**Background**

An operator runs greeting robots in hotels, clinics and showrooms, and pays for their repairs itself. It needs a wheeled indoor service robot that meets visitors, shows them information on a touch screen, points the way and leads them there. It has a head that can look at people and two arms that only gesture. The maker is a small robot assembler and will build 300 a year.

**Goals**

- Drive at 1.2 m/s, stop from that speed within 0.6 m, and never drive over the edge of a stair ahead.
- Run 7 hours on one charge, at a mean draw of 45 W from 24 V.
- Cross door sills and cable covers 10 mm high, from standstill.
- Turn the head to a visitor beside it, look up at adults and down at children, and raise either arm level to point.
- Survive a child's sideways tug of 100 N at a hand without damage.
- Let a technician reach the battery's plug and the main fuse within five minutes, with the robot standing on its wheels.

**Constraints**

- Footprint within 550 x 550 mm with the arms down; height up to 1.25 m.
- At most 35 kg, so that two people can lift it into a van.
- Smooth, dry indoor floors, among the public.
- It must use the operator's charging docks, whose two level contacts lie 46 and 62 mm above the floor and give up to 4 A at 24 V.
- Emergency stop to ISO 13850.
- Cost to build up to 4,500 US dollars. All tools together up to 80,000 US dollars.
- The maker's moulding supplier can take pieces up to 400 mm long.

# The design

**What the floor and the child ask for**

I plan for 30 kg, or 294 N. Two cases size the structure: a 10 mm sill from rest, and 100 N sideways at a hand 259 mm below the shoulder, which is 25.9 N m.

| Choice | Taken | Rejected, and why |
|---|---|---|
| Drive wheels | Sprung trailing arms | Sprung vertical guides: 88 N of grip against 127 N needed at a sill |
| Battery, 3 kg | In the base, through the chassis | On the torso's floor: 237 mm higher, which lifts the centre of mass 24 mm |
| Body | Inner frame with thin covers | Moulded load-bearing torso: 640 mm tall, over the 400 mm press limit |
| Arm overload | Slipping clutch | Servo fixed to the arm: a fore-and-aft tug gives 25.9 N m, and the servo stalls at 6 |
| Head turning | Gear beside a hollow spindle | Servo on the axis: it blocks the cables' way |

**Two driven wheels over a 10 mm sill**

Two 140 mm hub motors stand 400 apart, with four 50 mm castors round them. Each spring gives 1.8 N/mm x 27.5 = 50 N. With the motor's 22 N and the arm's share, the two tyres carry about 147 N.

The front castors carry an estimated 95 N. A 25 mm radius wheel at a 10 mm step needs 95 x 20/15 = 127 N. Plain guides give 0.6 x 147 = 88 N.

So each arm pivots 52 above the floor and 118 ahead of its axle. Pulling then adds 52/118 = 0.44 of the pull to the tyres' load, and grip rises to 88/(1 - 0.6 x 0.44) = 120 N. The same effect unloads the front castors, so the need falls to about 101 N. Both arms turn on one 12 mm shaft, which keeps the wheels parallel. They swing 6 degrees each way, or 12 mm at the wheel.

**Stopping, and seeing the edge**

Braking takes load off the tyres, which slide at about 2.3 m/s². The driver brakes at 2: 1.2²/(2 x 2) = 0.36 m, plus 0.12 m for a 0.1 s delay.

Three laser sensors look out of the waist slot at the floor 680 ahead of them. That leaves about 600 mm before a front castor reaches an edge. Three more look straight down, for 0.2 m/s.

The bumper moves 5 mm and meets its switches after 1. With the 0.1 s delay, the 4 mm left are enough to stop from only 0.04 m/s. It is a last contact switch; lidar, depth camera and range sensors must slow the robot first.

**An arm that may be pulled**

The clutch slips at 560 N x 0.3 x (9.2 + 11.6) mm = 3.5 N m, above the servo's limit of 2.4. Its springs alone would hold the arm square only to about 560 x 11 = 6 N m. The hub therefore gets its own 12 mm bush on the shaft.

- Shaft at its 10 mm bearing journal, 42CrMo4: 25,900/98 = 264 MPa, and an estimated 610 at the root of the fillet beside it, still to be tested; yield 750.
- Arm hub, 5 mm plate, beside its 20.3 mm hole: 25,900/157 = 165 MPa, yield 240. The hole's edge sees about 1.5 times that, 248, unless the boss behind it shares the load: to be worked out, or the plate made thicker. It runs on to the wrist as a spar, so the plastic shells are not the main beam.
- Bush ends: 6 x 25,900/(12 x 11.6²) = 96 MPa, against 250 at rest.

**What each axis needs and has**

| Axis | Needs | Has | Bearings |
|---|---|---|---|
| Wheel | 101 N x 0.07/2 = 3.5 N m at a sill for the castors; 147/2 x 118/82 N x 0.036 m = 3.8 for the tyre itself | 3.5 rated, 8 peak | In the motor |
| Shoulder | 0.4 kg at 0.12 m: 0.5 N m | 2 rated | Two 10 x 22 x 6, 33.5 apart: 770 N in a tug, rated 1,270 static |
| Head pan | About 0.02 kg m² x 5 rad/s² = 0.1 N m to start turning | 2 rated | Two 30 x 42 x 7 |
| Head tilt | 1.3 kg must hang 78 mm off the axis to need 1 N m | 1 | Two 10 x 22 x 6 and one 6 x 13 x 5 |

The head pans 90 degrees and tilts 15 degrees each way, with pins as end stops. Its tilt clutch slips at 1.2 N m, to limit a pinch at the chin.

**Covers larger than the press**

The torso (640 tall) and base (465 wide) exceed the press, and large mould tools would use up the tool budget. They are vacuum formed. Torso front and back share one tool. Head, arms, bumper, collar and seam combs stay under 400 mm (the head is largest, at 356) and are moulded.

| Pieces | Material | Process | What it asks of the shape |
|---|---|---|---|
| Chassis plate | Steel S235, 5 mm | Laser, one bend, tapped | Flat; 5 mm holds seven turns of an M4 thread |
| Deck, floor, brackets, yoke, head frame | Aluminium 5052-H32, 2 to 4 mm | Laser, bent | Inside radius equal to thickness |
| Four uprights | Aluminium 6063-T6 | Sawn profile | Slots take nuts at any height |
| Swing arms, housings, arm hubs | Aluminium 6061-T6 | Milled, turned, laser cut | Plain bar and plate blanks |
| Shoulder and tilt shafts | 42CrMo4 | Turned | Fillets at the shoulder shaft's loaded steps |
| Base, torso, skirt, slot liner | ABS | Vacuum formed | Draft, trimmed edges |
| Chest panel, visor | Smoked acrylic | Drape formed | No undercuts |
| Head, arms, collar, bumper, combs | ABS | Injection moulded | Draft, even walls |
| Ribs, cradles, sensor holders, dock panel | PA12 | Powder printed | Free shapes, no tools |
| Bumper pad | EPDM | Compression moulded | Bonded back |

Motors, driver, servos, castors, battery, sensors, displays and computer are bought.

**Power and cables**

45 W for 7 hours is 315 Wh, so I take a 24 V, 15 Ah pack: 360 Wh. The stop button's contacts tell the driver to brake and also release two relays about a second later, whatever the controller does. A resistor then brakes the motors.

One trunk rises through 30 mm holes in deck and torso floor. Three head cables pass a sleeve of 15.3 mm bore in the neck. The arms have no wiring.

**Building it, and opening it again**

1. Chassis, castors, swing arms, wheels, bumper.
2. Deck with driver and lidar, then the base covers.
3. Torso frame, screen, computer, neck drive, shoulders with finished arms.
4. Neck, head frame and cables, then torso and head covers.
5. Power drawer, battery from below, skirt.

The power board rides on a drawer behind the dock panel. With two screws out it slides 90 mm and brings out the battery's plug and the main fuse. Changing the battery itself needs a stand: once its plug is drawn at the drawer, eight skirt screws, four tray screws and two strap screws come out.

**Check against the brief**

| Target | Verdict |
|---|---|
| 550 x 550, 1.25 m | Met: 469 x 467; about 1.10 m with the head tilted up |
| 35 kg | 30 kg estimated; the brakes called for below come on top. To be weighed |
| 1.2 m/s | Met: it needs 164 rpm on 140 mm tyres, and the motor's 100 W at 3.5 N m make 273 |
| Stop in 0.6 m | 0.48 m calculated; to be tested |
| Stair edge ahead | 600 mm of warning against 480; to be tested |
| 7 hours | Met with a new pack: 8 hours. At 80 % capacity, 6.4, so the manual has the pack changed once it falls to 88 %: 315/360 |
| 10 mm sill | Castors: 101 of 120 N. The tyres themselves need a friction of 0.6 at the edge. The castors' drag, an estimated 5 N or 0.034 of the tyres' load, makes that (0.6 + 0.034)/(1 - 0.6 x 0.034) = 0.65. A tyre with 0.6 would stall there, so these are soft natural rubber, with an estimated 0.8; to be tested. The sums above keep to 0.6 |
| Arm gestures | Met: 30 degrees back to 90 forward |
| Head toward visitors | Partly met: it pans 90 degrees each way, to face someone right beside it; with 60 the base would have to turn too. Gears of 2:1 would use up the servo's whole turn and leave nothing for the stops, so these have 54 and 36 teeth, a ratio of 1.5: 190 x 1.5 = 285 degrees from stop to stop. The neck's cables are to be tested for the twist. Looking down is met: 15 degrees reaches a child's eyes, 0.8 m up, from about 0.7 m away. Missed for looking up: 15 degrees reaches an adult's eyes, 1.6 m up, only from about 2.3 m away. More tilt needs a larger chin opening and a taller neck, neither of them drawn yet, or the head meets the torso: may the eyes on the face display look up instead? |
| 100 N tug | Shaft, bush and bearings hold by calculation, the hub not yet at its hole's edge; boss, shells, bracket and its screws to be tested, and so is the coupler's set screw, which alone keeps the shaft from being pulled outward. Missed for a steady pull, which can tip the robot, see below |
| Plug and fuse in five minutes | Two screws; time to be tested |
| Dock contacts | Heights met: bars at 46 and 62. Charging isn't shown: a 24 V lithium pack needs about 29 V to fill. Unless the docks give that, which the operator must say, the power board needs a step-up charger, not in the model yet |
| ISO 13850 | Not shown: the stop circuit's performance level, at least c, and whether one button at the back is enough are to be assessed; that its release restarts nothing is to be tested |
| Cost and tools | Not costed: the parts against 4,500 dollars, and eight injection moulds, six forming tools and the pad's mould against 80,000, need quotes before release. Formed covers, a shared torso tool, laser-cut frame and printed small parts serve it |

Trade-offs I accept, and hazards that must go before release:

- There is no parking brake. A dead robot rolls down a ramp, so it parks on level floors. Each wheel needs a spring-applied brake with a hand release, whose current must fit within the 45 W. Only 6.5 mm are free between wheel and swing arm, so it must press on the tyre's tread.
- A steady 100 N tug makes 50 N m at hand height, against 294 N x 0.176 m = 52 N m about the line from tyre to front castor. But the outer wheel's 12 mm of travel lets the body lean about 7 degrees first, which leaves some 294 x 0.14 = 41 N m. A steady full tug can thus tip the robot; a short one is to be tested. With the arm level the hand is 762 mm up, and the tug makes 76 N m. Each hand must therefore come off at the wrist, unharmed, before the pull passes 40 N: 40 x 0.762 = 30 N m, against those 41. Pushed backwards, the robot has only some 294 x 0.10 = 29 N m before any lean, so that way the wrist must let go sooner, at a pull still to be calculated. How a wrist lets go at that pull from any side, yet holds the hand in a gesture, is still to be worked out. Neither such wrists nor the wheel brakes are in the model yet, and the robot can't be released without them.
- The screen sits behind the touch foil, so an adult touches an estimated 15 mm above what he sees. Calibration removes the mean; the rest varies with the visitor's height, so the buttons' size must be tried out.
- Only one sensor guards the rear edge, so it reverses only slowly, to dock. A slanting edge can still slip past it, so the robot drives up to the dock forwards and then turns, and reverses only over floor that its front sensors have seen.
- Without power the head may sink onto its stop.

design.py (build123d, millimetres) builds the pieces and their assembly, and ends with product, the parts list, where each made piece names the folder of its shop programs. Its other words: bodies: what moves as one, the first standing still; joins: how the copies of a body hold; joints: a tree, each at 0 in the pose drawn; stops: copies that meet at the end of a range; couples: gears, screws, belts and cables; followers: pushed along until they touch; rolls: how it runs on the floor; springs: their two ends; cables: drawn only; order: each copy with the way it comes from, and how far; show: about six seconds of the product at work; along: threaded on before the wire is fixed; yearly: how many are made in a year; spec: the ratings, loads, sizes and flows of such a product; drives: what moves each axis; tools: tool points with their payload. Part 1 of 5:

FILE: design.py
"""Indoor service robot: two hub motors on sprung swing arms, two swinging arms, a head that pans and tilts. It faces -y; +x is its left."""
import functools
import math
from bisect import bisect
from itertools import accumulate

from build123d import *


# Threads: pitch and clearance hole
PITCH = {2: 0.4, 3: 0.5, 4: 0.7, 5: 0.8, 6: 1, 8: 1.25}
CLEAR = {2: 2.4, 3: 3.4, 4: 4.5, 5: 5.5, 6: 6.6}
WASHER_T, CLINCH_HOLE = 0.8, 5.4  # of an M4 washer; for an M4 self-clinching nut
PILOT, INSERT_L = 2.3, 8  # hole for a 2.9 tapping screw; length of the heat-set inserts
RING = 32  # points round each section of a sculpted cover
DRAFT = 1
SEAT_PLAY = 0.03  # the thin bearing rings are bonded with retaining compound, which leaves them round

# Base shell
BASE_RIM, BASE_TOP, BASE_WALL, BASE_EDGE, BASE_HOLE_R = 32, 214, 3, 12, 147.5
BASE_SIDE = [(230, 6), (222, 125), (205, 220)]  # radius and height, on one arc
POD_X, POD_Z, POD_R, POD_FLARE, POD_LEAN, POD_SPREAD, POD_EDGE, POD_BLEND = 231, 84, 78, 30, 1.5, 3, 6, 30
TRIM_R, TRIM_W, TRIM_T = 73, 9, 2
BUMPER_W, BUMPER_TOP, BUMPER_GAP, SEAM = 320, 88, 2, 1  # the seam over the bumper is wider than those at its ends
PAD_Z, PAD_H, PAD_OUT, PAD_EDGE, PAD_ANGLE = 55, 42, 237, 8, 34
SKIRT_FLOOR, SKIRT_RIM, SKIRT_R, SKIRT_WALL, SKIRT_DRAFT = 20, 30, 224, 2.3, 4  # the black band under the shell
FORMED_OVER = 0.05  # a formed floor is thicker than the mean wall
LINER_R, LINER_TOP, LINER_FRONT, LINER_WALL, LINER_DRAFT = 170, 256, -22, 2, 5
SHELL_SCREW_R, SHELL_FRONT_ANGLES, SHELL_REAR_ANGLES = 155, (230, 270, 310), (25, 90, 155)

# Chassis
CHASSIS_Z, CHASSIS_T, CHASSIS_R, CHASSIS_REAR = 70, 5, 219, 190  # its rim backs the middle of the bumper's wall
CHASSIS_TOP = CHASSIS_Z + CHASSIS_T
DECK_Z, DECK_T, DECK_R = 199, 4, 190
DECK_TOP = DECK_Z + DECK_T
DECK_POST_PAIRS, POST_D, POST_THREAD = [(135, -118), (128, -30), (153, 92)], 12, 15
CASTOR_PAIRS, CASTOR_D, CASTOR_W, CASTOR_TRAIL, CASTOR_HOLES, CASTOR_PLATE, CASTOR_ROOM = [(72, -154), (115, 124)], 50, 20, 23, 48, 60, 102  # as far out as they can swivel
SKIRT_PILLAR_PAIRS = [(21, -180), (110, -55), (105, 63), (21, 180)]
LEAD_HOLES, LEAD_HOLE_D, LEAD_WAY = [(-108, -112), (0, -112), (108, -112), (77, 76)], 12, 8  # for the leads of the bumper's switches and of the cliff sensors under the chassis
BATTERY, BATTERY_OUTLET, BATTERY_Z, TRAY_T, TRAY_L, TRAY_Y, TRAY_FLANGE = (180, 105, 104), 70, 25, 1.5, 120, 54.5, 77
TRAY_SCREW, STRAP_W, BATTERY_PAD_T, BATTERY_PAD_SQUEEZE = (46, 69), 40, 8, 2.5
STRAP_Z = BATTERY_Z + BATTERY[2] + BATTERY_PAD_T - BATTERY_PAD_SQUEEZE
TRAY_PAD, TRAY_GAP, TRAY_END_W, TRAY_END_TOP = (80, 36, 3), 2, 102, 100  # foam on the tray's four walls; the chassis' edge backs the two end walls
TRAY_END = BATTERY[0] / 2 + TRAY_GAP
POWER_BOARD, CONTROL_BOARD, BOARD_T, BOARD_CORNER, BOARD_MARGIN, BOARD_Y, BOARD_LIFT = (130, 110), (130, 80), 1.6, 3, 5, 136, 10
BOARD_Z = CHASSIS_TOP + BOARD_LIFT
DRIVER, DRIVER_Y, DRIVER_HOLES = (150, 97, 31), 95, (70, 35)
RESISTOR, RESISTOR_Y, RESISTOR_HOLES, RESISTOR_FOOT, RESISTOR_TAG = (65, 47.5, 24), -150, (17.5, 18.5), 3.5, 44  # the usual 100 W aluminium case; the chassis is its heat sink
LIDAR_Y, LIDAR_D, LIDAR_H, LIDAR_HOLES = -90, 76, 41, (20, 20)
TRUNK_Y, TRUNK_D = 18, 30

# Cliff sensors with a beam of 3 degrees. Three look out of the slot at the floor 680 ahead, in the middle and along each wheel's track; a stop from 1.2 m/s takes 480.
# Three look down through the skirt, for 0.2 m/s: one at the rear, for docking, and two ahead of the front castors
CLIFF, CLIFF_BODY, CLIFF_HOLES, CLIFF_DIP, CLIFF_WINDOW = (34, 12, 2), (19, 12, 10), 13, 20, 24
REAR_CLIFF, FRONT_CLIFF = (0, 180), (26, -205)
HOLDER, HOLDER_SCREW, HOLDER_LEAD, HOLDER_SPOTS = (34, 22, 12), (11, 15), 6, [(-116, -100, -9), (0, -128, 0), (116, -100, 9)]  # x, y and heading

# Drive wheels
WHEEL_Y, WHEEL_X, WHEEL_D, WHEEL_W, RIM_D = 28, 200, 140, 45, 112
AXLE_Z, AXLE_D, AXLE_FLAT, AXLE_END = WHEEL_D / 2, 16, 6.5, 138
# The arms trail from a low pivot, so that the tyres press harder as they pull at a sill, and less hard as they brake
SWING_X, SWING_T, SWING_NOSE, SWING_TAIL, SWING_LOW, SWING_TOP, SWING_BOSS = 156, 30, -121, 68, 42, 58, 13
PIVOT_Y, PIVOT_Z, PIVOT_D, PIVOT_FLOAT, BUSH_D, BUSH_L, BUSH_FLANGE = -90, 52, 12, 0.3, 14, 12, (20, 1)
PIVOT_BLOCK, PIVOT_HOLES, PIVOT_THREAD, PIVOT_WASHER_T = (20, 32, 30), 10, 10, 1.6
PIVOT_BLOCK_X, PIVOT_END = SWING_X - SWING_T / 2 - BUSH_FLANGE[1] - PIVOT_BLOCK[0] / 2, SWING_X + SWING_T / 2 + BUSH_FLANGE[1] + PIVOT_FLOAT
DROOP, BUMP, BUFFER, BUFFER_YS = 6, 6, (24, 10, 3), (-114, 62)  # degrees: 12 down and 12 up at the wheel, which takes a 10 mm sill with all four castors down
CAP_W, CAP_T, CAP_GAP, CAP_HOLES, CAP_THREAD = 40, 10, 0.5, (9, 14), 11
CAP_Z = AXLE_Z + AXLE_FLAT
SEAT_D, SEAT_H, SEAT_SPIGOT = 23, 23, 10
WHEEL_SPRING = dict(wire=2, outer=22, active_coils=11, free_length=94, fitted_length=DECK_Z - CAP_Z - CAP_T - 2 * SEAT_H)
WHEEL_ROOM, AXLE_ROOM = (172, 76), (112, 26)  # where the notches for wheel and axle begin, and their half lengths

# Bumper guides and dock panel
BUMPER_PIN_X, BUMPER_BOSS_Y, BUMPER_PIN_L, BUMPER_TRAVEL = 130, -170, 40, 5  # the pins lie level with the pad
BLOCK, BLOCK_FLANGE, BLOCK_HOLES, BLOCK_BORE = (20, 28, 22), (40, 5), 14.5, (7, 6.3)  # the bore's width lets one end of the bumper give alone
STOP_WASHER, SPRING_ROOM = (15, 5.3, 1), (11.2, 10.5)  # a washer on each pin lands on its guide's nose, so that each end of the bumper has its own stop
PIN_Y = BUMPER_BOSS_Y + STOP_WASHER[2]
BLOCK_Y, BLOCK_NOSE = PIN_Y + BUMPER_PIN_L - BLOCK[1] / 2, BUMPER_PIN_L - BLOCK[1] - BUMPER_TRAVEL
BUMPER_SPRING = dict(wire=0.7, outer=9.5, active_coils=5, free_length=18, fitted_length=BUMPER_PIN_L - BLOCK[1])
SWITCH, SWITCH_HOLES, PLUNGER_OUT, MIDDLE_SWITCH_Y, SWITCH_INSERT_L = (20, 14, 7), (6, 16), 6, -204, 4
SWITCH_GAP = 1  # between rib and plunger: at the stop a switch has 1 of its 5 left
DOCK_W, DOCK_TOP, DOCK_Y, DOCK_WALL, DOCK_DEEP, DOCK_SCREW = 140, 127, 222, 3, 15, (56, 53)
DOCK_FLANGE_W, DOCK_FLANGE_Y, DOCK_FLANGE_LOW, DOCK_GRIP = 132, 205, 45, 4
DRAWER_W, DRAWER_T, DRAWER_RAIL, DRAWER_SCREW, DRAWER_PAD, DRAWER_FRONT, DRAWER_Y, STANDOFF_HOLE = 134, 3, 24, (56, 92), 14, 62, 211, 4.2
DRAWER_TRAVEL, DRAWER_STOP = 90, (52, 176)  # a screw stands in a slot of each rail
GUIDE, GUIDE_Y, GUIDE_LIP, GUIDE_PLAY, GUIDE_HOLES = (13, 92, 6.5), 142, 4, 0.5, 36
GUIDE_X = DRAWER_W / 2 + GUIDE_PLAY + GUIDE[0] / 2
CONTACT, CONTACT_ZS, CONTACT_HOLES, CONTACT_THREAD, CONTACT_BOSS, TAG_T, TAG_L = (76, 8, 8), (46, 62), 25, 4.5, 1.5, 0.3, 12
MAIN_SWITCH, FREE_SWITCH, CHARGE_JACK, DOCK_EYE = (-30, 100), (52, 114), (30, 100), (0, 104)

# Torso. Rows: height, half width, half depth twice, fullness twice
TORSO_ROWS = [(246, 173, 141, 141, 2.9, 2.9), (272, 184, 151, 151, 2.9, 2.9), (330, 185, 153, 153, 2.9, 2.9), (440, 184, 151, 151, 2.9, 2.9),
              (540, 179, 146, 146, 2.9, 2.9), (650, 172, 140, 140, 2.9, 2.9), (750, 165, 133, 133, 2.9, 2.9), (805, 160, 128, 128, 2.9, 2.9),
              (857, 144, 114, 114, 2.8, 2.8), (882, 126, 98, 98, 2.7, 2.7), (894, 102, 78, 78, 2.5, 2.5), (898, 74, 52, 52, 2.4, 2.4)]
TORSO_LOW, TORSO_WALL, TORSO_SEAM, BOND, PANEL_BOND = 258, 3, 0.5, 0.1, 0.22
SCOOP, TORSO_DRAFT = [(163, 835), (164, 650), (185, 455)], 3  # the hollow behind each arm; draft at the side seams
DISH = [(157, 818), (155, 790), (161, 741)]  # the arched recess round each shoulder
WINDOW_LOW, WINDOW_TOP, WINDOW_HALVES, WINDOW_R, PANEL_LAP, PANEL_BACK, PANEL_WALL = 374, 876, (147, 117), 106, 5, -90, 2.9
BEVEL_W, BEVEL_MORE, BEVEL_DEEP = 12, 6, 1.8  # round the window, wider below than above
KEY_Z, KEY_D, CAMERA_Z, LENS_D = 836, 14, 750, 11
DEPTH_Z, DEPTH_EYES, DEPTH_EYE_D = 486, (-70, -13, 13), 20
SONARS, SONAR_D = [(164, 472), (164, 440)], 19
NECK_HOLE_R, SHOULDER_HOLE_R = 66, 15
VENT_Z, VENT, VENT_PITCH, VENT_COUNT = 622, (90, 7), 14, 6
STOP_Z, STOP_Y, STOP_HOLE, STOP_ROOM = 792, 110, 22.3, 46
COMB_LOW, COMB_PITCH, COMB_TEETH, COMB_TOOTH, COMB_T, COMB_SPINE, COMB_REACH = 280, 70, 5, 30, 3, (11, 22), 5

# Torso frame
FLOOR, FLOOR_R, FLOOR_T, FLOOR_EDGE = (344, 278), 122, 4, 0.5
FLOOR_TOP = TORSO_LOW + FLOOR_T
WAIST_POSTS = [(-130, -52), (130, -52), (-85, 111), (85, 111)]
UPRIGHT, PROFILE, LIP = (85, 55), 20, 1.8
FRAME_X, FRAME_Y = UPRIGHT[0] + PROFILE / 2, UPRIGHT[1] + PROFILE / 2
PLATE_Z, PLATE_T, PLATE = 830, 4, (210, 150)
PLATE_TOP = PLATE_Z + PLATE_T
SHEET = 2
CHEST_Y, CHEST_X, CHEST_SPAN, CHEST_NUT_ZS, EAR_X = -107, 58, (305, 775), (360, 740), 120
RIB_LOW_Z, RIB_HIGH_Z, RIB_H, RIB_GRIP = 320, 700, 16, 6.8
DISPLAY, DISPLAY_Z, DISPLAY_HOLES = (143, 229, 8), 618, (37.5, 75)
DISPLAY_LEAN, MOUNT, MOUNT_HOLES, MOUNT_GRIP = 3.6, (12, 166, 14), 55, 4  # two wedges lean the display with the panel, and bring its corners within 2 of the foil
DEPTH_CAMERA, DEPTH_HOLES, DEPTH_LENS_D, BAFFLE, CAMERA_HOLES, CAMERA_L = (165, 30, 28), 30, 10, (66, 32, 9), 12, 17
FOIL, FOIL_Z = (140, 238, 0.3), 624  # it reaches higher than the display, which is seen from above
COMPUTER, COMPUTER_Z, COMPUTER_HOLES, COMPUTER_SPAN, COMPUTER_NUT_ZS = (102, 146, 35), 505, (42, 62), (425, 684), (440, 645)
FAN, FAN_HOLES, PORT_PITCH = (60, 60, 15), 25, 14
CLIP_D, CLIP_T, CLIP_LEGS, CLIP_SCREW, CLIP_AT, CLIP_LIFT = 10, 1.2, 2.6, 13, (-52, 672), 20
SPEAKER_AT, SPEAKER_W, SPEAKER_HOLES = (60, -100), 52, 21

# Bus servo in the standard 40 x 20 case; its ears' underside is z = 0
SERVO, SERVO_AXIS, SERVO_UP, SERVO_EAR_T, SERVO_EARS = (40.4, 20, 36.7), 10.1, 10, 2.5, 54.5
SERVO_MID = SERVO_AXIS - SERVO[0] / 2
SERVO_HOLES = [(SERVO_MID + x, y) for x in (-24.75, 24.75) for y in (-5, 5)]
SERVO_WINDOW, SPLINE_D, SPLINE_LOW, SPLINE_TOP, PINION_SEAT = (41, 20.6), 5.9, 12, 15.4, 17
SPLINE_TEETH, SPLINE_ROOT, SPLINE_PLAY, SPLINE_LEAD = 25, 5.3, 0.04, 0.4  # the usual 25T servo spline, a sliding fit, and the lead-in of its socket

# Arms. Their own z runs out along the shoulder's axis from the seam, y up. Rows: y, half depth, out, in, fullness twice
SHOULDER_X, SHOULDER_Z, SHOULDER_RISE = 176.5, 762, 3.4
ARM_ROWS = [(-280, 6, 3, 3, 2, 2), (-275, 18, 10, 7, 2.1, 2.1), (-259, 32, 18, 11, 2.3, 2.3), (-232, 38, 22, 13, 2.4, 2.4), (-120, 41, 23, 13, 2.4, 2.4),
            (-5, 42, 23, 13, 2.4, 2.4), (25, 36, 19, 12, 2.3, 2.3), (45, 21, 11, 8, 2.1, 2.1), (52, 6, 3, 3, 2, 2)]
ARM_WALL, ARM_SCREW_YS, ARM_BOSS_Z = 2.6, (-55, -150, -238), 9
# Shoulder units
NOSE_Z, NOSE_D, BRACKET_Z, BRACKET_T, BRACKET_W, BRACKET_SPAN, BRACKET_FOOT, BRACKET_NUT_ZS = -14.5, 26, -48, 4, 74, (-36, 69), 722, (735, 815)
HOUSING_END, SHOULDER_FLANGE, FLANGE_T, SHOULDER_PCD = -54, 48, 4, 38
SHOULDER_BEARING = (10, 22, 6)
SHAFT_END, SHAFT_FLAT, SET_SCREW_Z, COLLAR_D, COLLAR_Z, STUB_D, STUB_FLAT, STUB_END = -65, 4, -60.5, 13, -14, 8, 3, 19
SHAFT_FLANGE_D, SHAFT_FLANGE_T, SHAFT_FILLET, BEARING_CORNER = 22, 2, 0.5, 0.3  # the shoulder shaft's flange is the inner face of its clutch
CLUTCH_D, CLUTCH_T, LINING_T, HUB_Z, HUB_D, HUB_T, HUB_PCD = 26, 3, 1, -2, 58, 5, 44
HUB_TAPER_Y, HUB_TIP_Y, HUB_TIP_W, HUB_WELL_HOLE, HUB_SCREW_HOLE = -55, -215, 16, 12, 3.6  # the hub runs down the arm to the wrist as its spar
HUB_BUSH, HUB_BUSH_SUNK, HUB_BUSH_PLAY = (12, 14, 12), 0.5, 0.03  # ISO 3547 wrapped bush, which runs dry beside the linings
BOSS_FLANGE, BOSS_FLANGE_T, BOSS_SPIGOT, BOSS_PCD = 36, 5, 20, 30
ARM_DISC, TILT_DISC = (0.9, 1.11), (0.6, 0.9)  # DIN 2093 A16 and B16: thickness, and height as pressed. An arm slips at 3.5 N m, the head at 1.2
INDEX_Y, INDEX_D, INDEX_TIP, INDEX_L, MAGNET, MAGNET_Z = 35, 8, -24, 45, (8, 5), -7.2  # a Hall switch finds the hanging arm, beyond its clutch
SHAFT_FACE_Z = COLLAR_Z + SHAFT_FLANGE_T
BOSS_Z = SHAFT_FACE_Z + LINING_T
BOSS_TOP = BOSS_Z + HUB_BUSH[2] + 2 * HUB_BUSH_SUNK
CLUTCH_TOP = HUB_Z + HUB_T + LINING_T + CLUTCH_T
COUPLER_D, COUPLER_L = 18, 18
SHOULDER_SERVO_Z = HOUSING_END - COUPLER_L - SPLINE_LOW

# Pan unit
PAN_BEARING, PAN_TOP, PAN_BODY, PAN_FLANGE, PAN_PCD = (30, 42, 7), 868, 48, 72, 60
SPINDLE_LOW, SPINDLE_BORE, SPINDLE_STEP, SPINDLE_FLANGE, SPINDLE_PCD, SPINDLE_PILOT = 822, 18, 33, 50, 40, 26
MODULE, GEAR_TEETH, PINION_TEETH, GEAR_Z, GEAR_W, GEAR_PCD, BACKLASH = 1, 54, 36, 818, 8, 24, 0.1
PINION_Y = -MODULE * (GEAR_TEETH + PINION_TEETH) / 2
PAN_SERVO_Z = GEAR_Z - SPLINE_LOW
CRADLE_SCREWS = [(SERVO_MID + x, y) for x in (-36, 36) for y in (-8, 8)]
TABLE_Z, TABLE_T, TABLE_R = 876, 4, 60
TABLE_TOP = TABLE_Z + TABLE_T
PAN_STOP_R, PAN_STOP, STOP_PIN_D = 48, 95, 12
NECK_R, NECK_TOP, NECK_WALL, NECK_SCREW = 63, 934, 2.5, (30, 44)
HOOD_LOW, HOOD_TOP, HOOD_R, HOOD_WALL = 926, 946, 72, 2.2

# Head. Its own origin lies on the tilt axis. Rows: distance forward, half width, up, down, fullness twice
PAN_POSE, TILT_POSE, TILT_Z = 4, 12, 992
HEAD_SEAM_ROW = (178, 101, 85, 2.5, 2)
FACE_Y, VISOR_ROW = 104, (155, 67, 67, 5, 2)
HEAD_FRONT_ROWS = [(-4, *HEAD_SEAM_ROW), (30, 176, 99, 83, 2.55, 2), (70, 168, 88, 76, 3.1, 2), (FACE_Y, *VISOR_ROW)]
HEAD_BACK_ROWS = [(-135, 22, 12, 11, 2.2, 2), (-129, 60, 33, 29, 2.2, 2), (-108, 112, 62, 56, 2.3, 2), (-70, 156, 87, 76, 2.4, 2), (-30, 175, 98, 83, 2.5, 2), (4, *HEAD_SEAM_ROW)]
VISOR_ROWS = [(FACE_Y - 6, 157, 69, 69, 5, 2), (FACE_Y, *VISOR_ROW), (114, 151.5, 63.5, 63.5, 5, 2), (118.5, 145, 58, 58, 4.9, 2), (123, 100, 37, 37, 3.6, 2), (125, 30, 14, 14, 2.4, 2)]  # a steep rim round a low dome
HEAD_WALL, VISOR_WALL, CHIN_OPENING = 2.8, 2.4, (76, 89)
FACE_FILLET = 2  # inside, between the face and the wall round it
BROW, BROW_AT, BROW_HOLE_Z = (70, 43, 27.5), (0, -60, 63.5), 71  # the swelling over the visor: half axes and middle
STRIP, STRIP_SPAN, STRIP_AT, STRIP_LEAN = (12, 1.2), (-86, -5), (170, 5.5), 4.3  # the grey strip along each side
CHEEK_VENT, HEAD_HOLE_D = (163, -15, -36), 3
# Yoke and head frame
CHEEK_X, CHEEK_T, CHEEK_W, CHEEK_FOOT, CHEEK_SCREW, CHEEK_OVER = 44, 4, 60, 17, (25, 23), 24
TILT_BEARING, TILT_STOP_R, TILT_STOP = (6, 13, 5), 22, 16  # at the stop the chin is still clear of the torso
SIDE_GAP, TRUNNION_PCD = 17, 18
SIDE_X = CHEEK_X + SIDE_GAP
# The tilt drive is a shoulder unit with a short nose, and the left head side lies in its clutch; these places are along its own z
TILT_NOSE_Z, TILT_STUB_END, TILT_SIDE_Z = -37, -13, BRACKET_Z + SIDE_GAP
TILT_COLLAR_Z, TILT_CLUTCH_TOP = TILT_SIDE_Z - LINING_T - CLUTCH_T, TILT_SIDE_Z + SHEET + LINING_T + CLUTCH_T
SIDE_SPAN, SIDE_H, SIDE_EARS, SIDE_HOLES, FACE_STUDS = (-88, 74), 56, (104, 88), (79, 16), (96, 16)  # a straight socket reaches the front ear past the rear one
FACE_PLATE, FACE_BOSS, FACE_SHELF = (270, 72), (126, 22), (116, 62, -22)  # shelf: width, height, rear edge
FACE_DISPLAY, FACE_DISPLAY_HOLES, FACE_WINDOW = (231, 64, 6), (110, 22), (222, 58)
MIC_Y, MIC_XS, MIC_PORT, MIC_PLAY, MIC_CLOTH = -35, (-48, -16, 16, 48), 2, 0.4, 0.2
MIC_HOLDER, MIC_HOLDER_Z, MIC_TOPS = (108, 12), 88, (92, 93.7, 93.7, 92)  # each capsule lies 4.5 under the crown's outside
VOICE, VOICE_HOLES = (70, 18, 10), 30
ELECTRET_MIC_D = 6  # diameter of the can
ELECTRET_MIC_H = 2.7  # height of the can, without terminals and cloth (0.2)
ELECTRET_MIC_FELT = 4.4  # diameter of the dust cloth
ELECTRET_MIC_PORT = 0.8  # sound hole under the cloth
ELECTRET_MIC_PITCH = 2.2  # between the terminals
ELECTRET_MIC_PAD = 1.3  # solder pad
ELECTRET_MIC_PAD_T = 0.2  # how far the solder stands out behind
ELECTRET_MIC_PIN_D = 0.4  # pin diameter (a capsule without pins: within the solder)
ELECTRET_MIC_PIN_L = 0.2  # how far the pins stand out behind (without pins: the solder's height)

# Sockets on the two boards, from each board's middle
POWER_SOCKETS = {"battery": (-47, -43), "driver": (-47, 6), "computer": (58, 7.5), "controller": (43, -47),
                 "dock": (-46, 46), "jack": (-29, 46), "switch": (-12, 46), "stop": (3, 47), "status": (26, 47), "freewheel": (48, 20), "brake": (56.5, 33), "halt": (41, 33)}
CONTROL_SOCKETS = {"left shoulder": (-46, 33), "right shoulder": (-33, 33), "pan": (-20, 33), "tilt": (-7, 33), "power": (16, 32), "computer": (44, 33),
                   "driver": (52, 16), "dock eye": (52, 4), "left sonar": (-52, -10), "right sonar": (52, -10), "left index": (-52, 4), "right index": (52, -21),
                   "bumper 1": (-48, -33), "cliff 1": (-35, -33), "cliff 4": (-21, -33), "bumper 2": (-8, -33), "cliff 2": (4, -33), "status": (19.5, -33), "cliff 3": (35, -33), "bumper 3": (48, -33),
                   "cliff 5": (-52, -21), "cliff 6": (-52, 16)}

UP, DOWN, FRONT, BACK, LEFT, RIGHT = (0, 0, 1), (0, 0, -1), (0, -1, 0), (0, 1, 0), (1, 0, 0), (-1, 0, 0)
ON = (Align.CENTER, Align.CENTER, Align.MIN)
UNDER = (Align.CENTER, Align.CENTER, Align.MAX)


# ---------------------------------------------------------------- patterns and features

def sin(degrees):
    return math.sin(math.radians(degrees))


def cos(degrees):
    return math.cos(math.radians(degrees))


def tan(degrees):
    return math.tan(math.radians(degrees))


def pair(x, y):
    return [(-x, y), (x, y)]


def four(x, y, about=(0, 0)):
    return [(about[0] + i * x, about[1] + j * y) for j in (-1, 1) for i in (-1, 1)]


def round_about(diameter, angles):
    return [(diameter / 2 * cos(a), diameter / 2 * sin(a)) for a in angles]


def board_holes(size, about=(0, 0)):
    return four(size[0] / 2 - BOARD_MARGIN, size[1] / 2 - BOARD_MARGIN, about)


CROSS, SQUARE, THIRDS, SPINDLE_ANGLES = (0, 90, 180, 270), (45, 135, 225, 315), (30, 150, 270), (60, 120, 240, 300)
DECK_POSTS, CASTOR_SPOTS, SKIRT_PILLARS = ([p for at in pairs for p in pair(*at)] for pairs in (DECK_POST_PAIRS, CASTOR_PAIRS, SKIRT_PILLAR_PAIRS))
CASTOR_SCREWS = [p for c in CASTOR_SPOTS for p in four(CASTOR_HOLES / 2, CASTOR_HOLES / 2, c)]
PIVOT_SCREWS = [p for s in (-1, 1) for p in pair(PIVOT_BLOCK_X, PIVOT_Y + s * PIVOT_HOLES)]
BOARD_POSTS, CONTROL_POSTS = board_holes(POWER_BOARD, (0, BOARD_Y)), board_holes(CONTROL_BOARD, (0, COMPUTER_Z))
STRAP_SCREWS = [(0, -TRAY_SCREW[1]), (0, TRAY_SCREW[1])]
FLOOR_CLIFFS, RESISTOR_SCREWS, GUIDE_SCREWS = [REAR_CLIFF, *pair(*FRONT_CLIFF)], four(*RESISTOR_HOLES, (0, RESISTOR_Y)), four(GUIDE_X, GUIDE_HOLES, (0, GUIDE_Y))
BLOCK_SCREWS = [(x + s * BLOCK_HOLES, y) for x, y in pair(BUMPER_PIN_X, BLOCK_Y) for s in (-1, 1)]
# The bumper's switches hang under the two guides and under the chassis: the plunger's tip, and the height of the seat
SIDE_SWITCHES = [(x, y, CHASSIS_Z - BLOCK[2]) for x, y in pair(BUMPER_PIN_X, BLOCK_Y - BLOCK[1] / 2 - PLUNGER_OUT)]
SWITCHES = [SIDE_SWITCHES[0], (0, MIDDLE_SWITCH_Y, CHASSIS_Z), SIDE_SWITCHES[1]]
HOLDERS = [Pos(x, y, TORSO_LOW) * Rot(0, 0, heading) for x, y, heading in HOLDER_SPOTS]
SHELL_FRONT_SCREWS, SHELL_REAR_SCREWS = (round_about(2 * SHELL_SCREW_R, a) for a in (SHELL_FRONT_ANGLES, SHELL_REAR_ANGLES))
SPEAKER_SCREWS = [p for c in pair(*SPEAKER_AT) for p in four(SPEAKER_HOLES, SPEAKER_HOLES, c)]


def front_plane(y):
    """A sketch plane at y that faces forward: its x is x, its y is z."""
    return Plane.XZ.offset(-y)


def holes(plane, points, d, depth):
    """Round holes from the plane, against its normal."""
    with Locations(plane), Locations(*points):
        Cylinder(d / 2, depth, align=UNDER, mode=Mode.SUBTRACT)


def tapped(plane, points, d, depth):
    """Blind threads, with the tap drill three pitches deeper and its point."""
    core, drilled = (d - PITCH[d]) / 2, depth + 3 * PITCH[d]
    holes(plane, points, d, depth)
    holes(plane, points, 2 * core, drilled)
    with Locations(plane.offset(-drilled)), Locations(*points):
        Cone(0, core, core / tan(59), align=UNDER, mode=Mode.SUBTRACT)


def bent(plane, points, t):
    """The edge of a sheet t thick that is bent along these points of its middle, inside radius t."""
    with BuildSketch(plane) as edge:
        with BuildLine():
            FilletPolyline(*points, radius=1.5 * t)
        trace(line_width=t)
    return edge.sketch


def turned(points):
    """Half the section of a round piece, as radius and height."""
    with BuildSketch(Plane.XZ) as half:
        Polygon(*points, align=None)
    return half.sketch


def peg(plane, points, d, length, mode=Mode.ADD):
    """Drafted pegs, d across at the plane, that widen against its normal: moulded bosses and their counterbores."""
    with Locations(plane), Locations(*points):
        Cone(d / 2 + length * tan(DRAFT), d / 2, length, align=UNDER, mode=mode)


def involute(teeth):
    """A spur gear's outline, 20 degrees, with a tooth on +x."""
    pitch = MODULE * teeth / 2
    base, tip, root = pitch * cos(20), pitch + MODULE, pitch - 1.25 * MODULE
    roll = lambda r: math.degrees(math.tan(a := math.acos(min(base / r, 1))) - a)
    half = lambda r: 90 / teeth - math.degrees(BACKLASH / 2 / pitch) + roll(pitch) - roll(r)
    at = lambda r, a: (r * cos(a), r * sin(a))
    with BuildSketch() as gear:
        with BuildLine():
            for a in (360 * k / teeth for k in range(teeth)):
                for side in (-1, 1):
                    ThreePointArc(*(at(r, a + side * half(r)) for r in (root, pitch, tip)))
                Line(at(tip, a - half(tip)), at(tip, a + half(tip)))
                Line(at(root, a + half(root)), at(root, a + 360 / teeth - half(root)))
        make_face()
    return gear.sketch


def serration(play=0):
    """The outline of a servo's spline, or with play that of its socket, with a tooth on +x."""
    step = 180 / SPLINE_TEETH
    with BuildSketch() as teeth:
        Polygon(*[p for k in range(2 * SPLINE_TEETH) for p in round_about((SPLINE_ROOT if k % 2 else SPLINE_D) + play, [k * step])], align=None)
    return teeth.sketch


def outline(wide, up, down, n, m):
    """RING points at even steps round a full oval, from its lowest point: n and m are 2 for an ellipse, more for a squarer one."""
    turns = [math.tau * k / 1440 for k in range(1441)]
    fine = [(wide * math.copysign(abs(math.sin(t)) ** (2 / n), math.sin(t)),
             -(down if math.cos(t) > 0 else up) * math.copysign(abs(math.cos(t)) ** (2 / m), math.cos(t))) for t in turns]
    run = [0, *accumulate(math.dist(a, b) for a, b in zip(fine, fine[1:]))]
    spots = [(bisect(run, s := run[-1] * k / RING) - 1, s) for k in range(RING)]
    return [tuple(a + (b - a) * (s - run[i]) / (run[i + 1] - run[i]) for a, b in zip(fine[i], fine[i + 1])) for i, s in spots]


def faired(rows, count):
    """Rows at even steps, on curves that pass through the given ones and never overshoot them."""
    steps = [math.hypot(b[0] - a[0], max(abs(v - u) for u, v in zip(a[1:4], b[1:4]))) for a, b in zip(rows, rows[1:])]
    rates = [[(v - u) / h for u, v in zip(a, b)] for a, b, h in zip(rows, rows[1:], steps)]
    slopes = [rates[0], *([2 * p * q / (p + q) if p * q > 0 else 0 for p, q in zip(a, b)] for a, b in zip(rates, rates[1:])), rates[-1]]
    out = []
    for i in range(count):
        s, k = i * sum(steps) / (count - 1), 0
        while k < len(steps) - 1 and s > steps[k]:
            s, k = s - steps[k], k + 1
        t, h = s / steps[k], steps[k]
        out.append([(1 + 2 * t) * (1 - t) ** 2 * a + t * (1 - t) ** 2 * h * p + t * t * (3 - 2 * t) * b + t * t * (t - 1) * h * q
                    for a, b, p, q in zip(rows[k], rows[k + 1], slopes[k], slopes[k + 1])])
    return out


def skin(rows, at, inset=0.0, count=30, draft=0):
    """A smooth solid through rows (place along the plane's normal, half width, up, down, n, m), or the same a wall's thickness further in."""
    rows = [r for r in faired(rows, count) if min(r[1], (r[2] + r[3]) / 2) > 3 * inset]
    net = [[Vector(u * (1 + v * tan(draft) / r[1]), v, r[0]) for u, v in outline(*r[1:])] for r in rows]
    sections = []
    for i, ring in enumerate(net):
        before, after = net[max(i - 1, 0)], net[min(i + 1, len(net) - 1)]
        points = [p - (ring[(j + 1) % RING] - ring[j - 1]).cross(after[j] - before[j]).normalized() * inset for j, p in enumerate(ring)]
        if i in (0, len(net) - 1):
            points = [Vector(p.X, p.Y, sum(q.Z for q in points) / RING) for p in points]
        sections.append(Wire([Edge.make_spline([at.from_local_coords(p) for p in points], periodic=True, parameters=list(range(RING + 1)))]))
    return Solid.make_loft(sections)


def rim_band(seam, out, inner):
    """A band between two curves that run inside a seam, all round it or along its two long sides: a lip, or the rebate for one."""
    middle, normal, bands = Face(seam).center(), Face(seam).normal_at(), []
    for edge in seam.edges().sort_by(SortBy.LENGTH)[-2:]:
        steps = [k / 64 for k in range(64)] if edge.is_closed else [0.5 + (k / 24 - 0.5) * (0.87 + 0.01 * inner) for k in range(25)]
        way = math.copysign(1, normal.cross(edge % 0.5).dot(middle - edge @ 0.5))
        a, b = (Edge.make_spline([edge @ t + normal.cross(edge % t) * way * d for t in steps], periodic=edge.is_closed) for d in (out, inner))
        bands.append(Face(Wire([a]), [Wire([b])]) if edge.is_closed else Face(Wire([a, Edge.make_line(a @ 1, b @ 1), b, Edge.make_line(b @ 0, a @ 0)])))
    return bands


def seam_of(body, plane):
    """The outline of a body's flat face on that plane."""
    return min(body.faces().filter_by(plane), key=lambda f: abs(plane.to_local_coords(f.center()).Z)).outer_wire()


# ---------------------------------------------------------------- outer bodies

POD_PLACE = Pos(POD_X, 0, POD_Z) * Rot(0, -POD_LEAN, 0)
SIDES = [Pos(0, WHEEL_Y, 0) * Rot(0, 0, a) for a in (0, 180)]  # left and right drive, x outward


@functools.cache
def base_drum(inset=0):
    arc = Edge.make_three_point_arc(*BASE_SIDE)
    points = [arc @ (k / 6) + (arc.arc_center - arc @ (k / 6)).normalized() * inset for k in range(7)]
    with BuildPart() as drum:
        with BuildSketch(Plane.XZ) as side:
            with BuildLine():
                Spline(*points)
                Polyline(points[-1], (0, points[-1].Y), (0, points[0].Y), points[0])
            make_face()
            split(bisect_by=Plane.XZ.offset(inset - BASE_TOP))
            fillet(side.vertices().group_by(Axis.Y)[-1].sort_by(Axis.X)[-1], BASE_EDGE - inset)
        revolve(axis=Axis.Z)
    return drum.part


def wheel_pod(inset):
    """The arch over a wheel: its face lies at x = 0 and its middle on the x axis."""
    deep = 70
    with BuildPart() as pod:
        with BuildSketch(Plane.XY.rotated((POD_SPREAD, 0, 0))) as flank:
            Polygon((0, -20), (0, POD_R), (-deep, POD_R + deep * tan(POD_FLARE)), (-deep, -20), align=None)
            fillet(flank.vertices().group_by(Axis.X)[-1].sort_by(Axis.Y)[-1], POD_EDGE)
            if inset:
                offset(amount=-inset)
            split(bisect_by=Plane.XZ, keep=Keep.BOTTOM)
        revolve(flank.sketch, Axis.X, 90 - POD_SPREAD)
        extrude(flank.sketch, amount=100, dir=(0, sin(POD_SPREAD), -cos(POD_SPREAD)))
        with Locations((-deep / 2, 0, 0)):
            Box(deep - 2 * inset, 20, 100, align=UNDER)
        mirror(about=Plane.XZ)
    return pod.part


@functools.cache
def base_body(inset=0):
    pod = wheel_pod(inset)
    with BuildPart() as body:
        add(base_drum(inset))
        add([side * POD_PLACE * pod for side in SIDES])
        split(bisect_by=Plane.XY.offset(BASE_RIM - 16))
        drum = body.faces().filter_by(GeomType.REVOLUTION).sort_by(SortBy.AREA)[-1]
        fillet([e for e in drum.edges().filter_by(GeomType.BSPLINE) if min(e.bounding_box().size) > 1], POD_BLEND + inset)
    return body.part


@functools.cache
def torso_body(inset=0):
    """The torso, with scoops and recesses as its front half has them; the back half is the same, turned round."""
    with BuildPart() as body:
        add(skin(TORSO_ROWS, Plane.XY, inset, count=44, draft=TORSO_DRAFT))
        for arc in (Edge.make_three_point_arc(*SCOOP), Edge.make_three_point_arc(*DISH)):
            x, z, _ = arc.arc_center
            for s in (-1, 1):
                with Locations(Plane((s * x, 0, z), UP, (s * sin(TORSO_DRAFT), cos(TORSO_DRAFT), 0))):
                    Cylinder(arc.radius + inset, 900, mode=Mode.SUBTRACT)
    return body.part


def on_torso(x, z):
    """The place on the torso's front at x and z, with its z along the surface's normal."""
    rows = faired(TORSO_ROWS, 400)

    def point(x, z):
        i = bisect([r[0] for r in rows], z)
        _, a, b, _, n, _ = (p + (q - p) * (z - rows[i - 1][0]) / (rows[i][0] - rows[i - 1][0]) for p, q in zip(rows[i - 1], rows[i]))
        low, high = -b, 0
        for _ in range(30):
            y = (low + high) / 2
            low, high = (y, high) if abs(x / (a + y * tan(TORSO_DRAFT))) ** n + abs(y / b) ** n > 1 else (low, y)
        return Vector(x, y, z)
    return Plane(point(x, z), z_dir=(point(x + 1, z) - point(x - 1, z)).cross(point(x, z + 2) - point(x, z - 2)))


SONAR_PLACES = [on_torso(s * x, z) for s in (1, -1) for x, z in SONARS]
KEY_PLACE, LENS_PLACE = (on_torso(0, z).offset(-TORSO_WALL - PANEL_BOND) for z in (KEY_Z, CAMERA_Z))
DEPTH_PLACES = [on_torso(x, DEPTH_Z).offset(-TORSO_WALL - PANEL_BOND) for x in DEPTH_EYES]


def chest_window(lap=0):
    with BuildSketch() as window:
        Polygon(*pair(WINDOW_HALVES[0], WINDOW_LOW), *pair(WINDOW_HALVES[1], WINDOW_TOP)[::-1], align=None)
        fillet(window.vertices(), WINDOW_R)
        if lap:
            offset(amount=lap)
    return window.sketch


def bevel_lines(count=96):
    """Round the window: a point on the bevel's inner edge, the way to its outer edge, and the way out of the wall."""
    edge, middle, lines = chest_window().wire(), Vector(0, (WINDOW_LOW + WINDOW_TOP) / 2), []
    for k in range(count):
        at, along = edge @ (k / count), edge % (k / count)
        away = Vector(along.Y, -along.X) * math.copysign(1, along.cross(middle - at).Z)
        wall = on_torso(at.X, at.Y)
        across = wall.z_dir.cross(on_torso(*tuple(at + along)[:2]).origin - wall.origin).normalized()
        across *= math.copysign(BEVEL_W - BEVEL_MORE * away.Y, across.dot(Vector(away.X, 0, away.Y)))
        lines.append((wall.origin - wall.z_dir * BEVEL_DEEP, across + wall.z_dir * BEVEL_DEEP, wall.z_dir))
    return lines


def window_bevel():
    """The ring that is routed off round the window."""
    corners = [(at - across * 0.4, at + across * 1.3, at - across * 0.4 + out * 12) for at, across, out in bevel_lines()]
    rails = [Edge.make_spline(list(points), periodic=True, parameters=list(range(len(points) + 1))) for points in zip(*corners)]
    return Solid(Shell([Face.make_surface_from_curves(a, b) for a, b in zip(rails, rails[1:] + rails[:1])])).fix()


def skirt_body(out=0):
    top, edge = SKIRT_RIM + 10, 4
    r = SKIRT_R + out * (1 / cos(SKIRT_DRAFT) - tan(SKIRT_DRAFT))
    with BuildPart() as body:
        with Locations((0, 0, SKIRT_FLOOR - out)):
            Cone(r, r + (top - SKIRT_FLOOR + out) * tan(SKIRT_DRAFT), top - SKIRT_FLOOR + out, align=ON)
        fillet(body.edges().group_by(Axis.Z)[0], edge + out)
    return body.part


def liner_hump(inset=0):
    """The raised rear of the slot liner, which hides the trunk and the rear posts."""
    with BuildPart() as hump:
        with BuildSketch(Plane.XY.offset(BASE_TOP - 2)) as plan:
            Circle(LINER_R - 2 - inset)
            split(bisect_by=front_plane(LINER_FRONT + inset), keep=Keep.BOTTOM)
            fillet(plan.vertices(), 20 - inset)
        extrude(amount=LINER_TOP - inset - BASE_TOP + 2, taper=LINER_DRAFT)
        fillet(hump.edges().group_by(Axis.Z)[-1], 6 - inset)
    return hump.part


@functools.cache
def head_body(front, inset=0):
    """One half of the head, up to the seam; a room runs 1 past it."""
    brow = scale(Solid.make_sphere(1, Plane((0, 0, 0), DOWN, LEFT)), tuple(r - inset for r in BROW)).moved(Pos(*BROW_AT))
    with BuildPart() as body:
        add(skin(HEAD_FRONT_ROWS if front else HEAD_BACK_ROWS, Plane.XZ, inset, count=14 if front else 22))
        if front:
            add(brow)
        split(bisect_by=front_plane((1 if front else -1) * bool(inset)), keep=Keep.TOP if front else Keep.BOTTOM)
        if front and inset:
            split(bisect_by=front_plane(inset - FACE_Y), keep=Keep.BOTTOM)
    return body.part


@functools.cache
def visor_body(inset=0):
    return skin(VISOR_ROWS, Plane.XZ, inset, count=28)


@functools.cache
def arm_body(outer, inset=0):
    """One half of an arm, up to the seam; a room runs 1 past it."""
    (low, *_), (top, *_) = ARM_ROWS[0], ARM_ROWS[-1]
    most = [max(row[k] for row in ARM_ROWS) for k in (1, 2, 3)]
    rows = [(y + inset * (1 - 2 * (y - low) / (top - low)), *(v * (1 - inset / m) for v, m in zip(sizes, most)), n, n) for y, *sizes, n, _ in ARM_ROWS]
    with BuildPart() as body:
        add(skin(rows, Plane((0, 0, 0), RIGHT, BACK), count=44))
        split(bisect_by=Plane.XY.offset((-1 if outer else 1) * bool(inset)), keep=Keep.TOP if outer else Keep.BOTTOM)
    return body.part


# ---------------------------------------------------------------- covers

def make_base_shell():
    outside, inside = base_body(), base_body(BASE_WALL)
    with BuildPart() as shell:
        add(outside)
        add(inside, mode=Mode.SUBTRACT)
        split(bisect_by=Plane.XY.offset(BASE_RIM))
        top = Plane.XY.offset(BASE_TOP)
        holes(top, [(0, 0)], 2 * BASE_HOLE_R, 10)
        holes(top, SHELL_FRONT_SCREWS + SHELL_REAR_SCREWS, CLEAR[4], 10)
        for way, wide, high in ((1, BUMPER_W, BUMPER_TOP), (-1, DOCK_W, DOCK_TOP)):  # notches for bumper and dock panel
            with BuildSketch(Plane.XZ):
                RectangleRounded(wide + 2 * SEAM, 2 * (high + SEAM), 4 + SEAM)
            extrude(amount=way * 300, mode=Mode.SUBTRACT)
    return shell.part


def make_wheel_trim():
    leg = POD_Z - BASE_RIM - 1
    with BuildPart() as trim:
        with BuildSketch():
            with BuildLine():
                arch = CenterArc((0, 0), TRIM_R - TRIM_W / 2, POD_SPREAD, 180 - 2 * POD_SPREAD)
                for end, way in ((0, -1), (1, 1)):
                    Line(arch @ end, arch @ end + (arch % end) * way * (leg + 3))
            trace(line_width=TRIM_W)
        extrude(amount=TRIM_T)
    return trim.part


def make_bumper():
    outside, inside = base_drum(), base_drum(BASE_WALL)
    with BuildPart() as bumper:
        with BuildSketch(front_plane(-130)):
            with Locations((0, BASE_RIM)):
                RectangleRounded(BUMPER_W, BUMPER_TOP - BUMPER_GAP - BASE_RIM, 4, align=(Align.CENTER, Align.MIN))
        extrude(amount=120)
        add(inside, mode=Mode.SUBTRACT)
        back = Plane((0, BUMPER_BOSS_Y, PAD_Z), LEFT, BACK)
        peg(back, pair(BUMPER_PIN_X, 0), 10, 30)
        for x, y, seat in SWITCHES:  # a rib before each plunger
            with BuildSketch(front_plane(y - SWITCH_GAP)):
                with Locations((x, seat - 5)):
                    Rectangle(2.4, 8)
            extrude(amount=40, taper=-DRAFT * 0.6)
        add(outside, mode=Mode.INTERSECT)
        holes(back, pair(BUMPER_PIN_X, 0), 6, INSERT_L)
        with Locations(back), Locations(*pair(BUMPER_PIN_X, 0)):  # cored down to the wall
            Cone(2.6, 2.9, 13, align=UNDER, mode=Mode.SUBTRACT)
    return bumper.part


def make_bumper_pad():
    drum, inner = base_drum(), 218
    with BuildPart() as pad:
        with BuildSketch(Plane.YZ) as section:
            with Locations((-(inner + PAD_OUT) / 2, PAD_Z)):
                Rectangle(PAD_OUT - inner, PAD_H)
            fillet(section.vertices().group_by(Axis.X)[0], PAD_EDGE)
        revolve(section.sketch, Axis.Z, PAD_ANGLE)
        end = section.sketch.faces()[0].split(Plane.XY.offset(PAD_Z)).rotate(Axis.Z, PAD_ANGLE)
        revolve(end, Axis((0, 0, PAD_Z), (-sin(PAD_ANGLE), cos(PAD_ANGLE), 0)), 180)  # the round end
        mirror(about=Plane.YZ)
        add(drum, mode=Mode.SUBTRACT)
    return pad.part


def wheel_notches(start, half, r):
    with BuildSketch() as notches:
        with Locations(*pair(start + 50, WHEEL_Y)):
            RectangleRounded(100, 2 * half, r)
    return notches.sketch

def make_skirt():
    outside, inside, notches = skirt_body(SKIRT_WALL), skirt_body(), wheel_notches(*WHEEL_ROOM, 10)
    with BuildPart() as skirt:
        add(outside)
        add(inside, mode=Mode.SUBTRACT)
        split(bisect_by=Plane.XY.offset(SKIRT_RIM), keep=Keep.BOTTOM)
        extrude(notches, amount=100, mode=Mode.SUBTRACT)
        floor = Plane.XY.offset(SKIRT_FLOOR + 5)
        holes(floor, CASTOR_SPOTS, CASTOR_ROOM, 10)
        holes(floor, FLOOR_CLIFFS, CLIFF_WINDOW, 10)
        holes(floor, SKIRT_PILLARS, CLEAR[4], 10)
    return skirt.part


def make_slot_liner():
    outside, inside = liner_hump(), liner_hump(LINER_WALL)
    with BuildPart() as liner:
        with Locations((0, 0, BASE_TOP)):
            Cylinder(LINER_R, LINER_WALL, align=ON)
        add(outside)
        add(inside, mode=Mode.SUBTRACT)
        split(bisect_by=Plane.XY.offset(BASE_TOP))
        top = Plane.XY.offset(LINER_TOP)
        holes(top, [(0, LIDAR_Y)], LIDAR_D + 4, 50)
        holes(top, [(0, TRUNK_Y)], TRUNK_D + 12, 50)
        holes(top, WAIST_POSTS, POST_D + 2, 50)
        holes(top, pair(*UPRIGHT), 14, 50)  # room for the uprights' screws
        holes(top, SHELL_FRONT_SCREWS, CLEAR[4], 50)
    return liner.part


@functools.cache
def torso_half():
    outside, inside = torso_body(), torso_body(TORSO_WALL)
    with BuildPart() as half:
        add(outside)
        add(inside, mode=Mode.SUBTRACT)
        with Locations((0, -TORSO_SEAM / 2, TORSO_LOW)):
            Box(500, 300, 700, align=(Align.CENTER, Align.MAX, Align.MIN), mode=Mode.INTERSECT)
        holes(Plane.XY.offset(TILT_Z), [(0, 0)], 2 * NECK_HOLE_R, 120)
        for way in (LEFT, RIGHT):
            holes(Plane((way[0] * 200, 0, SHOULDER_Z - 1), z_dir=way), [(0, 0)], 2 * SHOULDER_HOLE_R, 60)
    return half.part


def make_torso_front():
    half, window, bevel = torso_half(), Plane.XZ * chest_window(), window_bevel()
    with BuildPart() as shell:
        add(half)
        add(bevel, mode=Mode.SUBTRACT)
        extrude(window, amount=200, mode=Mode.SUBTRACT)
        for place in SONAR_PLACES:
            holes(place.offset(5), [(0, 0)], SONAR_D, 15)
    return shell.part


VENTS = [(0, VENT_Z + VENT_PITCH * (k - (VENT_COUNT - 1) / 2)) for k in range(VENT_COUNT)]
BACK_SCREWS, BACK_SCREW_ROOM = pair(UPRIGHT[0], RIB_LOW_Z) + pair(UPRIGHT[0], RIB_HIGH_Z), 10


def make_torso_back():
    """Drawn facing forward, as it lies on the tool that it shares with the front."""
    half = torso_half()
    with BuildPart() as shell:
        add(half)
        with BuildSketch(Plane.XZ):
            with Locations(*VENTS):
                SlotOverall(*VENT)
            with Locations((0, STOP_Z)):
                Circle(STOP_ROOM / 2)
            with Locations(*BACK_SCREWS):
                Circle(BACK_SCREW_ROOM / 2)
        extrude(amount=200, mode=Mode.SUBTRACT)
    return shell.part


def make_chest_panel():
    outside, inside = torso_body(TORSO_WALL + PANEL_BOND), torso_body(TORSO_WALL + PANEL_BOND + PANEL_WALL)
    with BuildPart() as panel:
        with Locations((0, PANEL_BACK, WINDOW_LOW - PANEL_LAP)):  # its edges lie behind the shell
            Box(2 * (WINDOW_HALVES[0] + PANEL_LAP), 100, 600, align=(Align.CENTER, Align.MAX, Align.MIN))
        add(outside, mode=Mode.INTERSECT)
        add(inside, mode=Mode.SUBTRACT)
        holes(KEY_PLACE.offset(5), [(0, 0)], KEY_D, 15)
        holes(LENS_PLACE.offset(5), [(0, 0)], LENS_D, 15)
        for place in DEPTH_PLACES:
            holes(place.offset(5), [(0, 0)], DEPTH_EYE_D, 15)
    return panel.part


def make_depth_baffle():
    """Foam between camera and panel, which keeps the projector's light from the two receiving eyes."""
    with BuildPart() as baffle:
        with BuildSketch():
            SlotOverall(*BAFFLE[:2])
            through([(x, 0) for x in DEPTH_EYES[1:]], DEPTH_EYE_D)
        extrude(amount=BAFFLE[2])
    return baffle.part


def seam_wall():
    """The inside of the torso along its seams, less the glue."""
    return Plane.XZ.to_local_coords(section(torso_body(TORSO_WALL + BOND), Plane.XZ).face())


def seam_comb(s):
    """Bonded along a torso shell's left (1) or right (-1) edge. Its teeth reach under the other shell, between the teeth of that one's comb."""
    wall, length, (gap, spine) = seam_wall(), COMB_TEETH * COMB_PITCH, COMB_SPINE
    inward = lambda angle, y: Vector(-s * sin(angle), y * cos(angle), 0)
    with BuildSketch(Plane.XZ) as band:
        with Locations((s * 150, COMB_LOW + length / 2)):
            Rectangle(100, length)
        add(wall, mode=Mode.INTERSECT)
        add(wall.moved(Pos(-s * COMB_T, 0)), mode=Mode.SUBTRACT)
    reach = inward(TORSO_DRAFT + 1.5, 1)
    tips = band.sketch.moved(Pos(reach * COMB_REACH))
    with BuildPart() as comb:
        extrude(band.sketch, amount=spine, dir=inward(TORSO_DRAFT + 0.7, -1))
        extrude(band.sketch, amount=COMB_REACH, dir=reach)
        extrude(tips, amount=COMB_REACH, dir=inward(25, 1))  # lead-in
        first = COMB_LOW + COMB_TOOTH - (s < 0) * COMB_PITCH / 2
        with Locations(*[(s * 170, -gap, first + k * COMB_PITCH) for k in range(COMB_TEETH + (s < 0))]):
            Box(60, 30, COMB_PITCH - COMB_TOOTH, align=(Align.CENTER, Align.MIN, Align.MIN), mode=Mode.SUBTRACT)
    return comb.part


def make_left_comb():
    return seam_comb(1)


def make_right_comb():
    return seam_comb(-1)


def shell_rib(z, x, start):
    """A bow that is bonded inside a torso shell at height z, with two legs that reach back to the frame at start."""
    inside, deep = torso_body(TORSO_WALL + BOND), -on_torso(0, z).origin.Y
    with BuildPart() as rib:
        with BuildSketch(Plane.XY.offset(z)):
            with Locations((0, -start)):
                Rectangle(2 * x + RIB_H, 100, align=(Align.CENTER, Align.MAX))
            with BuildSketch(mode=Mode.SUBTRACT):
                with BuildLine():
                    edge = on_torso(x - RIB_H / 2, z).origin.Y + 13
                    bow = ThreePointArc((RIB_H / 2 - x, edge), (0, 10 - deep), (x - RIB_H / 2, edge))
                    Polyline(bow @ 1, (x - RIB_H / 2, 0), (RIB_H / 2 - x, 0), bow @ 0)
                make_face()
        extrude(amount=RIB_H / 2, both=True)
        add(inside, mode=Mode.INTERSECT)
    return rib.part


def make_front_rib():
    with BuildPart() as rib:
        add(shell_rib(RIB_LOW_Z, EAR_X, FRAME_Y + SHEET))
        holes(Plane((0, -FRAME_Y - SHEET, RIB_LOW_Z), LEFT, BACK), pair(EAR_X, 0), 5, INSERT_L + 2)
    return rib.part


def back_rib(z):
    with BuildPart() as rib:
        add(shell_rib(z, UPRIGHT[0], FRAME_Y))
        holes(front_plane(-200), pair(UPRIGHT[0], z), CLEAR[4], 200)
        holes(front_plane(-200), pair(UPRIGHT[0], z), 9, 200 - FRAME_Y - RIB_GRIP)
    return rib.part


def make_lower_back_rib():
    return back_rib(RIB_LOW_Z)


def make_upper_back_rib():
    return back_rib(RIB_HIGH_Z)


@functools.cache
def make_left_block():
    inside, back = torso_body(TORSO_WALL + BOND), -FRAME_Y - SHEET
    with BuildPart() as block:
        with BuildSketch(front_plane(back)):
            with Locations((EAR_X + 22, RIB_HIGH_Z)):
                Rectangle(60, RIB_H)
            with Locations((EAR_X + 42, RIB_HIGH_Z)):
                Rectangle(40, 3 * RIB_H)
        extrude(amount=16)
        add(inside, mode=Mode.INTERSECT)
        holes(Plane((EAR_X, back, RIB_HIGH_Z), LEFT, BACK), [(0, 0)], 5, INSERT_L + 2)
    return block.part


def make_right_block():
    with BuildPart() as block:
        add(make_left_block())
        mirror(about=Plane.YZ, mode=Mode.REPLACE)
    return block.part


ARM_SCREWS = [(0, y) for y in ARM_SCREW_YS]
HUB_SCREWS = [*round_about(HUB_PCD, THIRDS[:2]), (0, HUB_TIP_Y)]


def make_arm_inner_shell():
    outside, inside = arm_body(False), arm_body(False, ARM_WALL)
    with BuildPart() as shell:
        add(outside)
        add(inside, mode=Mode.SUBTRACT)
        extrude(rim_band(seam_of(outside, Plane.XY), 1.15, 2.1), amount=2, dir=UP)
        peg(Plane.XY.offset(ARM_BOSS_Z), ARM_SCREWS, 9.4, ARM_BOSS_Z + 11.4)
        peg(Plane.XY.offset(HUB_Z), HUB_SCREWS[:2], 6, 8.4)
        peg(Plane.XY.offset(HUB_Z), HUB_SCREWS[2:], 6, 10)
        r = HUB_PCD / 2  # a ring rib ties the hub's bosses together
        revolve(turned([(r - 0.75, HUB_Z - 8.8), (r + 0.75, HUB_Z - 8.8), (r + 0.6, HUB_Z - 1), (r - 0.6, HUB_Z - 1)]), Axis.Z)
        peg(Plane.XY.offset(MAGNET_Z + MAGNET[1]), [(0, INDEX_Y)], MAGNET[0] + 2.8, MAGNET[1] + 2)  # cup for the index magnet
        holes(Plane.XY.offset(MAGNET_Z + MAGNET[1]), [(0, INDEX_Y)], MAGNET[0] + 0.2, MAGNET[1])
        peg(Plane.XY.offset(ARM_BOSS_Z - 2.2), ARM_SCREWS, 6, 25, Mode.SUBTRACT)
        holes(Plane.XY.offset(ARM_BOSS_Z), ARM_SCREWS, 3.2, 5)
        holes(Plane.XY.offset(HUB_Z), HUB_SCREWS, PILOT, 8.2)
        holes(Plane.XY, [(0, 0)], SHAFT_FLANGE_D + 2, 20)
    return shell.part


def make_arm_outer_shell():
    outside, inside = arm_body(True), arm_body(True, ARM_WALL)
    with BuildPart() as shell:
        add(outside)
        add(inside, mode=Mode.SUBTRACT)
        extrude(rim_band(seam_of(outside, Plane.XY), 1, 3.4), amount=2.3, dir=UP, mode=Mode.SUBTRACT)
        seat = Plane((0, 0, ARM_BOSS_Z), RIGHT, DOWN)
        peg(seat, ARM_SCREWS, 6, 12.2)
        holes(seat, ARM_SCREWS, PILOT, 10)
    return shell.part


def neck_body(inset=0):
    high = NECK_TOP - TABLE_TOP
    with BuildPart() as body:
        with Locations((0, 0, TABLE_TOP + inset)):
            Cone(NECK_R - inset - (high - inset) * tan(DRAFT), NECK_R - inset, high - inset, align=ON)
        fillet(body.edges().group_by(Axis.Z)[0], 3.5 - inset)
    return body.part


def make_neck_collar():
    outside, inside = neck_body(), neck_body(NECK_WALL)
    with BuildPart() as collar:
        add(outside)
        add(inside, mode=Mode.SUBTRACT)
        with BuildSketch(Plane.XY.offset(TABLE_TOP)):  # the yoke stands in this opening
            RectangleRounded(2 * CHEEK_X + 3, CHEEK_W + 4, 4)
            with Locations(*four(*NECK_SCREW)):
                Circle(CLEAR[4] / 2)
            with Locations((0, PAN_STOP_R)):  # round the head of the stop pin's screw
                Circle(6)
        extrude(amount=NECK_WALL, mode=Mode.SUBTRACT)
    return collar.part


def make_neck_hood():
    """The black ring that hides the yoke above the collar. The chin's opening stays open, and the tilt clutch limits a pinch there to 17 N."""
    mouth = NECK_R - NECK_WALL - BOND
    outside = [(mouth - (NECK_TOP - HOOD_LOW) * tan(DRAFT), HOOD_LOW), (mouth, NECK_TOP), (HOOD_R, HOOD_TOP - 3), (HOOD_R, HOOD_TOP)]
    with BuildPart() as hood:
        revolve(turned(outside + [(r - HOOD_WALL, z) for r, z in outside[::-1]]), Axis.Z)
    return hood.part


def chin_opening(deep=60):
    with BuildPart() as opening:
        with BuildSketch(Plane.XY.offset(-45)):
            Ellipse(*CHIN_OPENING)
        extrude(amount=-deep)
    return opening.part
